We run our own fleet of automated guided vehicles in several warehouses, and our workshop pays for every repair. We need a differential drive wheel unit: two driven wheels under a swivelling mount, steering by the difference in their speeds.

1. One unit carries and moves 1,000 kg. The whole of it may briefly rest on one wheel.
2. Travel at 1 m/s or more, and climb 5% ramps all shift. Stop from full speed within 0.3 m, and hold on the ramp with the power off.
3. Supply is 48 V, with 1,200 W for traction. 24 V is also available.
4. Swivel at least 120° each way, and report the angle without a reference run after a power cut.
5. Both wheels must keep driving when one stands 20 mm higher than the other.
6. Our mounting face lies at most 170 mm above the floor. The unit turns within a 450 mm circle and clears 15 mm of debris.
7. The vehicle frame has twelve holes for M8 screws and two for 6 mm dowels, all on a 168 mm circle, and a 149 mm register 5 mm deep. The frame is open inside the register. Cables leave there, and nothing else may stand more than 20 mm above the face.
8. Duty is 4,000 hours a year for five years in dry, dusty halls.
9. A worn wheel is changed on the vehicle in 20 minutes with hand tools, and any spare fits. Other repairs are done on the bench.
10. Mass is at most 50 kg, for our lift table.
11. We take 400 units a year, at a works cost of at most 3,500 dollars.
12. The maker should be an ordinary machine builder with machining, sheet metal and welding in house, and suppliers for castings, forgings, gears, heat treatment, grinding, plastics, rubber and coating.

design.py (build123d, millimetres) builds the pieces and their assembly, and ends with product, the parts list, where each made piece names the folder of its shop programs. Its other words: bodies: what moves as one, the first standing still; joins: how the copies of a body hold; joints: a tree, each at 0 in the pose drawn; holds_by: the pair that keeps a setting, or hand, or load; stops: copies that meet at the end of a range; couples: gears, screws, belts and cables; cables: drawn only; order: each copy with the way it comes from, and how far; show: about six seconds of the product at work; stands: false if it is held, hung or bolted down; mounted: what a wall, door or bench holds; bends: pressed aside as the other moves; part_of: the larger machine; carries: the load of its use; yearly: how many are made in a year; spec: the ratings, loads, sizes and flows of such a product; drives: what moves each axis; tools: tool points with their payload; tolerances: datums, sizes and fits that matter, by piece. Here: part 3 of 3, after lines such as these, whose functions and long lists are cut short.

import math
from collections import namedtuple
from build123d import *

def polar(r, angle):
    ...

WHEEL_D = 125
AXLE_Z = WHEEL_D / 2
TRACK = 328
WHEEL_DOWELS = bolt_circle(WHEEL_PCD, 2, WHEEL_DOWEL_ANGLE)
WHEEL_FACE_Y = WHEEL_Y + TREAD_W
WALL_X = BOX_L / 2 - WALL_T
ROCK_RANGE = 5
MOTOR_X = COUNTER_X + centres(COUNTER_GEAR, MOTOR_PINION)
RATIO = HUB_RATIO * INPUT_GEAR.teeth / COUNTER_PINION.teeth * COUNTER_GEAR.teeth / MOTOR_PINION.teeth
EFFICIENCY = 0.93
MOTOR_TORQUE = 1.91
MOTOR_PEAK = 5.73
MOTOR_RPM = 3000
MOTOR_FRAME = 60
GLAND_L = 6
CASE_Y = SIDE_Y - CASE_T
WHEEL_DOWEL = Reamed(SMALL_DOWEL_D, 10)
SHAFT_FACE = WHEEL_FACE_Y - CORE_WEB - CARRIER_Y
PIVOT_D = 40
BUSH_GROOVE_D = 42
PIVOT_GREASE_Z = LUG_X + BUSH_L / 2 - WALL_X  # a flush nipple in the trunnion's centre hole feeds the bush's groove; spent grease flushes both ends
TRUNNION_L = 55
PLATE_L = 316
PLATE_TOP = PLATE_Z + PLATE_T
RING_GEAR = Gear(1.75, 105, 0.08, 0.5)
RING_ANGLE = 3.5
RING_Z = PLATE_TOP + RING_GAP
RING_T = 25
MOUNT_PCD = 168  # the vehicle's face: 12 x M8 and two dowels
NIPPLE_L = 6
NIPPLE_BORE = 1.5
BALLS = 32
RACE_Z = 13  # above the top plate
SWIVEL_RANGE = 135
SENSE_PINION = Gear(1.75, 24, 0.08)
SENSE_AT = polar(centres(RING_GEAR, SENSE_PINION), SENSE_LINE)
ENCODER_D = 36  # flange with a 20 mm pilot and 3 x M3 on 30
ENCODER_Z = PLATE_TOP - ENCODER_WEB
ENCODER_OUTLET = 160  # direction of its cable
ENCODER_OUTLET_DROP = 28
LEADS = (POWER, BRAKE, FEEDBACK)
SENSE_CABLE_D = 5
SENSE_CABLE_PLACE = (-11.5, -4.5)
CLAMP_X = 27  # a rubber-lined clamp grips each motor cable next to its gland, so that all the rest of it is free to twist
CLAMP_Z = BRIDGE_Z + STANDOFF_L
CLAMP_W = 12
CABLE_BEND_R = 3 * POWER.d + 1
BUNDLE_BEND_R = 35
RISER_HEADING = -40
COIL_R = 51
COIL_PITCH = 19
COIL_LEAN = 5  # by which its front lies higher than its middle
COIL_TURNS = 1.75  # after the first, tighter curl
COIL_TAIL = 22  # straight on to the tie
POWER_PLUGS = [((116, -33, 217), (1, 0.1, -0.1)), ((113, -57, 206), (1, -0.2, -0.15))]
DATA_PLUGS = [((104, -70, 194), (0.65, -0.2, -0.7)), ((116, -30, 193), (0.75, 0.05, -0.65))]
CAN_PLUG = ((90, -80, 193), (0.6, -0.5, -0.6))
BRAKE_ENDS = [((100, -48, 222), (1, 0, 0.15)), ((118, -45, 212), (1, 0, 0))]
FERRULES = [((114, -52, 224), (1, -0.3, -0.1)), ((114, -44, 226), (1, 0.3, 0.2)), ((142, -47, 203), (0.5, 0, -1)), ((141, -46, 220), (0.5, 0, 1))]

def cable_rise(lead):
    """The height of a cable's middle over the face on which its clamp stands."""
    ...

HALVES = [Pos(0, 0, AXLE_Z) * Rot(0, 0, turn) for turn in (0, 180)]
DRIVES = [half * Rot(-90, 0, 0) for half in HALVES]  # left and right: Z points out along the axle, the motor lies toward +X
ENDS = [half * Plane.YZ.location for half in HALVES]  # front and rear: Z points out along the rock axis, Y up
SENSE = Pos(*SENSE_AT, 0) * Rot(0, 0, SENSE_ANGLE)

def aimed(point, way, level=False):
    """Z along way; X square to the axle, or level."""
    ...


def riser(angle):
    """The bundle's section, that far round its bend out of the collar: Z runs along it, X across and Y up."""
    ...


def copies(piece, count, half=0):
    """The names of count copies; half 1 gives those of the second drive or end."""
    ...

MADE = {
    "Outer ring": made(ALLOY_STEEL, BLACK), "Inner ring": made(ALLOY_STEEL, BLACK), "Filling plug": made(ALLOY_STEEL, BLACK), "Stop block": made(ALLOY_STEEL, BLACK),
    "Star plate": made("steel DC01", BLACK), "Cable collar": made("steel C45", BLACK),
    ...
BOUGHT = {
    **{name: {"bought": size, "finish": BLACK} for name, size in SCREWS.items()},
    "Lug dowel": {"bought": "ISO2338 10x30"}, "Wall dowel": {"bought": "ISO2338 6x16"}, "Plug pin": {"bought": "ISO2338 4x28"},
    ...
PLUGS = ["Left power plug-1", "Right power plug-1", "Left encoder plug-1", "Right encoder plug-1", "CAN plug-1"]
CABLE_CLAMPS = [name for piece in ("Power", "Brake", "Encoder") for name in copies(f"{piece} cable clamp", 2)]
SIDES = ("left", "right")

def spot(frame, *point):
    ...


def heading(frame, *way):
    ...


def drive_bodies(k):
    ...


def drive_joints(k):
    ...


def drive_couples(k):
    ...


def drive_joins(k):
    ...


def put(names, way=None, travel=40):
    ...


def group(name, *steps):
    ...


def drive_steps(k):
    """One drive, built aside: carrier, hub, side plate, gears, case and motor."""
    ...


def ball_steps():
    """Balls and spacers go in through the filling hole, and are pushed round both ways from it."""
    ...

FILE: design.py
ABOVE, BELOW = (0, 0, 1), (0, 0, -1)
FORWARD = [heading(end, 0, 0, 1) for end in ENDS]
ORDER = [
    *drive_steps(0), *drive_steps(1),
    *(group(f"wall {k + 1}", put(f"End wall-{k + 1}"), put(f"Trunnion-{k + 1}", FORWARD[1 - k], 60), put(copies("Trunnion screw", 4, k), FORWARD[1 - k], 15),
            put(copies("Wall dowel", 4, k), FORWARD[1 - k], 15), put(f"Pivot nipple-{k + 1}", FORWARD[k], 10)) for k in range(2)),
    *(group(f"lug {k + 1}", put(f"Lug-{k + 1}"), put(f"Pivot bush-{k + 1}", FORWARD[1 - k])) for k in range(2)),
    *(group(f"{SIDES[k]} tyre", put(f"Wheel core-{k + 1}"), {"put": [f"Tread-{k + 1}"], "in_place": "poured"}) for k in range(2)),
    group("bridge", put("Cable bridge-1"), put(copies("Clamp standoff", 6), BELOW, 20)),
    group("outer ring", put("Outer ring-1"), put("Stop block-1", BELOW, 15), put("Stop screw-1", BELOW, 25)),
    group("slewing ring", put("Inner ring-1"), put("Slewing seal-1", BELOW, 10), put("Slewing seal-2", ABOVE, 10), put("@outer ring", ABOVE), *ball_steps(),
          put("Filling plug-1", (0, -1, 0), 30), put("Plug pin-1", BELOW, 30), put(copies("Grease nipple", 2), ABOVE, 15)),
    group("cable guide", put("Star plate-1"), put("Cable collar-1", ABOVE, 15), put("Collar circlip-1", BELOW, 10)),
    group("top", put("Top plate-1"), put("@slewing ring", ABOVE, 15), put(copies("Ring screw", 8), ABOVE, 50), put(["Swivel encoder-1", "Encoder shaft-1"], BELOW, 50),
          put(copies("Encoder screw", 3), ABOVE, 15), put("Encoder pinion-1", ABOVE, 35), put("Encoder set screw-1", heading(SENSE, 1, 0, 0), 15)),
    put("@left drive"), put("@wall 1", FORWARD[0], 20), put(copies("Wall screw", 6)[2:], FORWARD[0], 30),
    put("@right drive", FORWARD[1], 260), put(copies("Wall screw", 6)[:2], FORWARD[0], 30),
    put("@wall 2", FORWARD[1], 20), put(copies("Wall screw", 6, 1), FORWARD[1], 30),
    put(copies("Rock pad", 4), ABOVE, 15), put("@bridge", BELOW, 30), put(copies("Bridge screw", 4), BELOW, 15),
    put(CABLE_CLAMPS, ABOVE, 60), put(copies("Clamp screw", 6), ABOVE, 60),  # each clamp is sprung open over its cable
    put("Bottom cover-1", BELOW, 20), put(copies("Cover screw", 4), BELOW, 15),
    *(put(piece, FORWARD[k], 45) for k in range(2) for piece in (f"Thrust washer-{k + 1}", f"@lug {k + 1}", f"Pivot circlip-{k + 1}")),
    put("@top", ABOVE), put(copies("Lug dowel", 4), ABOVE), put(copies("Lug screw", 4), ABOVE, 45),
    put("@cable guide", ABOVE, 20), put(copies("Star screw", 4), ABOVE, 15),
    *(put(pieces, heading(DRIVES[k], 0, 0, 1), 60) for k in range(2) for pieces in (f"@{SIDES[k]} tyre", copies("Wheel screw", 6, k))),
    put(PLUGS, FORWARD[0]), put(copies("Brake ferrule", 4), FORWARD[0]),
    {"put": ["Bundle tie-1"], "in_place": "tied"}, {"put": ["Cable tie-1"], "in_place": "tied"},
]


def coil_sections():
    """The bundle's sections from the collar on: over the riser, through a tight curl, and round the coil as it lies tied for delivery."""
    sections = [riser(angle) for angle in (0, 45, 90)]
    curl = (sections[-1] * Pos(BUNDLE_BEND_R, 0, 0)).position
    centre = curl - Vector(COIL_R - BUNDLE_BEND_R, 0, 0)
    for angle in (RISER_HEADING - 45, -45):
        sections.append(aimed(curl + Vector(polar(BUNDLE_BEND_R, angle)), (*polar(1, angle + 90), 0), level=True))
    for angle in range(0, round(360 * COIL_TURNS) + 1, 45):
        cos, sin = polar(1, angle)
        rise, climb = COIL_PITCH * angle / 360 - COIL_LEAN * sin, COIL_PITCH / (2 * math.pi) - COIL_LEAN * cos
        sections.append(aimed(centre + Vector(COIL_R * cos, COIL_R * sin, rise), (-sin, cos, climb / COIL_R), level=True))
    return [*sections, sections[-1] * Pos(0, 0, COIL_TAIL)]


def coil(place, end):
    """A cable's way from the collar to its plug; place is where it lies in the bundle."""
    return [*(["mount", spot(frame, *place, 0), heading(frame, 0, 0, 1)] for frame in coil_sections()), ["mount", *map(list, end)]]


def motor_cable(k, lead, end):
    """From a motor's gland through its clamp, up in one wide bend toward the bore, and on through the coil."""
    gland = Vector(MOTOR_X - MOTOR_FRAME / 2 - GLAND_L, CASE_Y - lead.gland, CLAMP_Z + cable_rise(lead) - AXLE_Z)
    mouth = Vector(CLAMP_X - CLAMP_W / 2, gland.Y, gland.Z)
    target = (riser(0) * Pos(*lead.place)).position
    inward, upward = Vector(-1, 0, 0), Vector(0, target.Y - gland.Y, target.Z - AXLE_Z - gland.Z).normalized()
    bend = [(mouth + (inward * sin + upward * (1 - cos)) * CABLE_BEND_R, inward * cos + upward * sin) for cos, sin in (polar(1, angle) for angle in (0, 45, 90))]
    return {"d": lead.d, "finish": "black rubber", "through": [
        *(["box", spot(HALVES[k], *point), heading(HALVES[k], *way)] for point, way in ((gland, inward), *bend)), *coil([v * (1, -1)[k] for v in lead.place], end)]}

def sense_cable():
    outlet = Pos(*SENSE_AT, ENCODER_Z - ENCODER_OUTLET_DROP) * Rot(0, 0, ENCODER_OUTLET)
    return {"d": SENSE_CABLE_D, "finish": "black rubber", "through": [
        ["saddle", spot(outlet, ENCODER_D / 2 + GLAND_L, 0, 0), heading(outlet, 1, 0, 0)], ["saddle", [40, -65, 90], [-0.85, 0.5, 0]],
        ["saddle", [20, -43, 93], [-0.5, 0.8, 0.25]], ["saddle", [6, -22, 111], [-0.35, 0.5, 0.8]], *coil(SENSE_CABLE_PLACE, CAN_PLUG)]}


# The vehicle's two-axis servo drive, its fuses (30 A a channel, 2 A for the 24 V), brake resistor and safety relay are left out: the harness ends at their plugs.
# 48 V, 2 x 16 A rated and 2 x 48 A for 3 s: each servo channel feeds its motor by a POWER cable (4G2.5, three phases and frame) and that side's power plug.
# 24 V, 2 x 0.3 A: each channel's brake output releases its spring-applied brake by a BRAKE cable (2 x 0.5 mm2), red and black.
# 5 V, 2 x 0.15 A: each channel's feedback input feeds and reads its motor encoder by a screened FEEDBACK cable and that side's encoder plug.
# 24 V, 0.05 A: the vehicle's controller feeds and reads the swivel encoder over CAN by the 5 mm cable and the CAN plug.
# The vehicle's stop button works in two stages (SS1, stop category 1): both channels brake their motors, which stops 1000 kg in 0.4 s and 0.22 m;
# after 0.5 s the safety relay takes the torque off both and cuts the 24 V of both brakes, which close on standing rotors and only hold.
# All seven are PUR robot cables, rated for 180 degrees of twist a metre. The coil is undone when the unit is fitted, and the vehicle holds the harness
# only at its plugs, 0.77 m or more from the clamps, so that the swivel twists it by 175 degrees a metre at most.
CABLES = [
    *(motor_cable(k, lead, ends[k]) for lead, ends in zip(LEADS, (POWER_PLUGS, BRAKE_ENDS, DATA_PLUGS)) for k in range(2)), sense_cable(),
    *({"d": 1.6, "finish": ("red plastic", "black plastic")[k % 2], "through": [["mount", *map(list, BRAKE_ENDS[k // 2])], ["mount", *map(list, end)]]} for k, end in enumerate(FERRULES)),
]
PAYLOAD_KG = 1000
WHEEL_LOAD = PAYLOAD_KG * 9.81 / 2
STEER = TRACK / WHEEL_D  # degrees of each wheel for one degree of swivel


def driving(travel, swivel):
    return {"swivel": swivel, "left wheel": travel - STEER * swivel, "right wheel": travel + STEER * swivel}


product = {
    "name": "AGV differential drive wheel unit",
    "yearly": 400,
    "pieces": {**{name: {"folder": name.lower().replace(" ", "_"), **piece} for name, piece in MADE.items()}, **BOUGHT},
    "bodies": {
        "mount": ["Outer ring-1", "Stop block-1", "Stop screw-1", *PLUGS, *copies("Brake ferrule", 4), "Cable tie-1", "Bundle tie-1"],
        "saddle": [name for piece, count in (
            ("Top plate", 1), ("Inner ring", 1), ("Ball", BALLS), ("Ball spacer", BALLS), ("Slewing seal", 2), ("Filling plug", 1), ("Plug pin", 1), ("Grease nipple", 2),
            ("Ring screw", 8), ("Star plate", 1), ("Star screw", 4), ("Cable collar", 1), ("Collar circlip", 1), ("Swivel encoder", 1), ("Encoder screw", 3),
            ("Lug", 2), ("Pivot bush", 2), ("Lug screw", 4), ("Lug dowel", 4)) for name in copies(piece, count)],
        "encoder pinion": ["Encoder pinion-1", "Encoder shaft-1", "Encoder set screw-1"],
        "box": [name for piece, count in (
            ("End wall", 2), ("Trunnion", 2), ("Trunnion screw", 8), ("Pivot nipple", 2), ("Thrust washer", 2), ("Pivot circlip", 2), ("Wall screw", 12), ("Wall dowel", 8),
            ("Rock pad", 4), ("Bottom cover", 1), ("Cover screw", 4), ("Cable bridge", 1), ("Bridge screw", 4), ("Clamp standoff", 6), ("Power cable clamp", 2),
            ("Brake cable clamp", 2), ("Encoder cable clamp", 2), ("Clamp screw", 6), ("Side plate", 2), ("Gear case", 2), ("Case dowel", 4), ("Case screw", 8),
            ("Motor", 2), ("Motor brake", 2), ("Motor encoder", 2), ("Motor O-ring", 2), ("Motor screw", 8), ("Gear bearing outer", 4), ("Input bearing outer", 4),
            ("Hub housing", 2), ("Hub screw", 16), ("Wheel bearing outer", 4), ("Hub circlip", 2), ("Hub seal", 2)) for name in copies(piece, count)],
        **drive_bodies(0), **drive_bodies(1),
    },
    "joins": [["Plug pin-1", "Inner ring-1", "press"], *([standoff, "Cable bridge-1", "press"] for standoff in copies("Clamp standoff", 6)),
              *([dowel, "Top plate-1", "press"] for dowel in copies("Lug dowel", 4)), *drive_joins(0), *drive_joins(1)],
    # Swivel and rock have no drive: the two wheels steer the one and their brakes hold it, and the floor sets the other.
    "joints": [
        {"name": "swivel", "type": "hinge", "on": "mount", "moves": "saddle", "at": [0, 0, PLATE_TOP + RACE_Z], "axis": [0, 0, 1],
         "range": [RING_ANGLE - SWIVEL_RANGE, RING_ANGLE + SWIVEL_RANGE], "holds_by": "load"},
        {"name": "encoder pinion", "type": "hinge", "on": "saddle", "moves": "encoder pinion", "at": [*SENSE_AT, ENCODER_Z], "axis": [0, 0, 1]},
        {"name": "rock", "type": "hinge", "on": "saddle", "moves": "box", "at": [0, 0, AXLE_Z], "axis": [1, 0, 0], "range": [-ROCK_RANGE, ROCK_RANGE], "holds_by": "load"},
        *drive_joints(0), *drive_joints(1),
    ],
    "stops": [
        *({"joint": "swivel", "at": RING_ANGLE + s * SWIVEL_RANGE, "between": ["Stop block-1", "Top plate-1"]} for s in (1, -1)),
        *({"joint": "rock", "at": s * ROCK_RANGE, "between": ["End wall-1", "Top plate-1"]} for s in (1, -1)),
    ],
    "bends": [[pad, "Top plate-1"] for pad in copies("Rock pad", 4)],
    "couples": [{"follows": "encoder pinion", "drive": "swivel", "ratio": RING_GEAR.teeth / SENSE_PINION.teeth, "between": ["Encoder pinion-1", "Outer ring-1"]},
                *drive_couples(0), *drive_couples(1)],
    "drives": [{"joint": f"{side} wheel", "by": [f"Motor-{k + 1}", f"Motor rotor-{k + 1}"], "rated": math.floor(MOTOR_TORQUE * RATIO * EFFICIENCY),
                "peak": math.floor(MOTOR_PEAK * RATIO * EFFICIENCY), "speed": math.floor(6 * MOTOR_RPM / RATIO), "brake": True} for k, side in enumerate(SIDES)],
    "tools": [{"on": "Outer ring-1", "at": [0, 0, RING_Z + RING_T], "payload_kg": PAYLOAD_KG}],
    "cables": CABLES,
    "order": ORDER,
    "show": [
        {"move": driving(360, 0), "seconds": 1.4}, {"move": driving(360, 90), "seconds": 1.2}, {"move": driving(720, 90), "seconds": 1.2},
        {"move": {**driving(810, 90), "rock": ROCK_RANGE}, "seconds": 0.5}, {"move": {**driving(900, 90), "rock": -ROCK_RANGE}, "seconds": 0.6},
        {"move": {**driving(990, 90), "rock": 0}, "seconds": 0.5}, {"move": driving(990, -60), "seconds": 1.4}, {"move": driving(1080, 0), "seconds": 1},
    ],
    "carries": [{"on": [tread], "newtons": WHEEL_LOAD, "way": [0, 0, 1]} for tread in copies("Tread", 2)],
    # Both dowel holes stand true to the wheel's axis, so that the pilot's play takes what is left
    "tolerances": {"Wheel shaft": {"features": [{"at": [*p, SHAFT_FACE - WHEEL_DOWEL.depth / 2], "size": "H7", "position": 0.02} for p in WHEEL_DOWELS]},
                   "together": [["Side plate", "Gear case"]]},  # lined up by a plug in the input gear's seats and by their long edges, and kept as a pair
    "stands": False,
    "mounted": ["Outer ring-1"],
    "part_of": "automated guided vehicle",
    "spec": {"size": [PLATE_L, 2 * WHEEL_FACE_Y, None], "volts": 48, "watts": 1200, "mates": [["Outer ring-1", f"PCD {MOUNT_PCD}"]],
             "flows": [{"of": "grease", "in": spot(end, 0, 0, WALL_X + TRUNNION_L - NIPPLE_L / 2), "bore": NIPPLE_BORE,
                        "out": spot(end, 0, -(PIVOT_D + BUSH_GROOVE_D) / 4, WALL_X + PIVOT_GREASE_Z)} for end in ENDS],  # from each pivot's nipple to its bush's groove
             "grams": 42000},
}
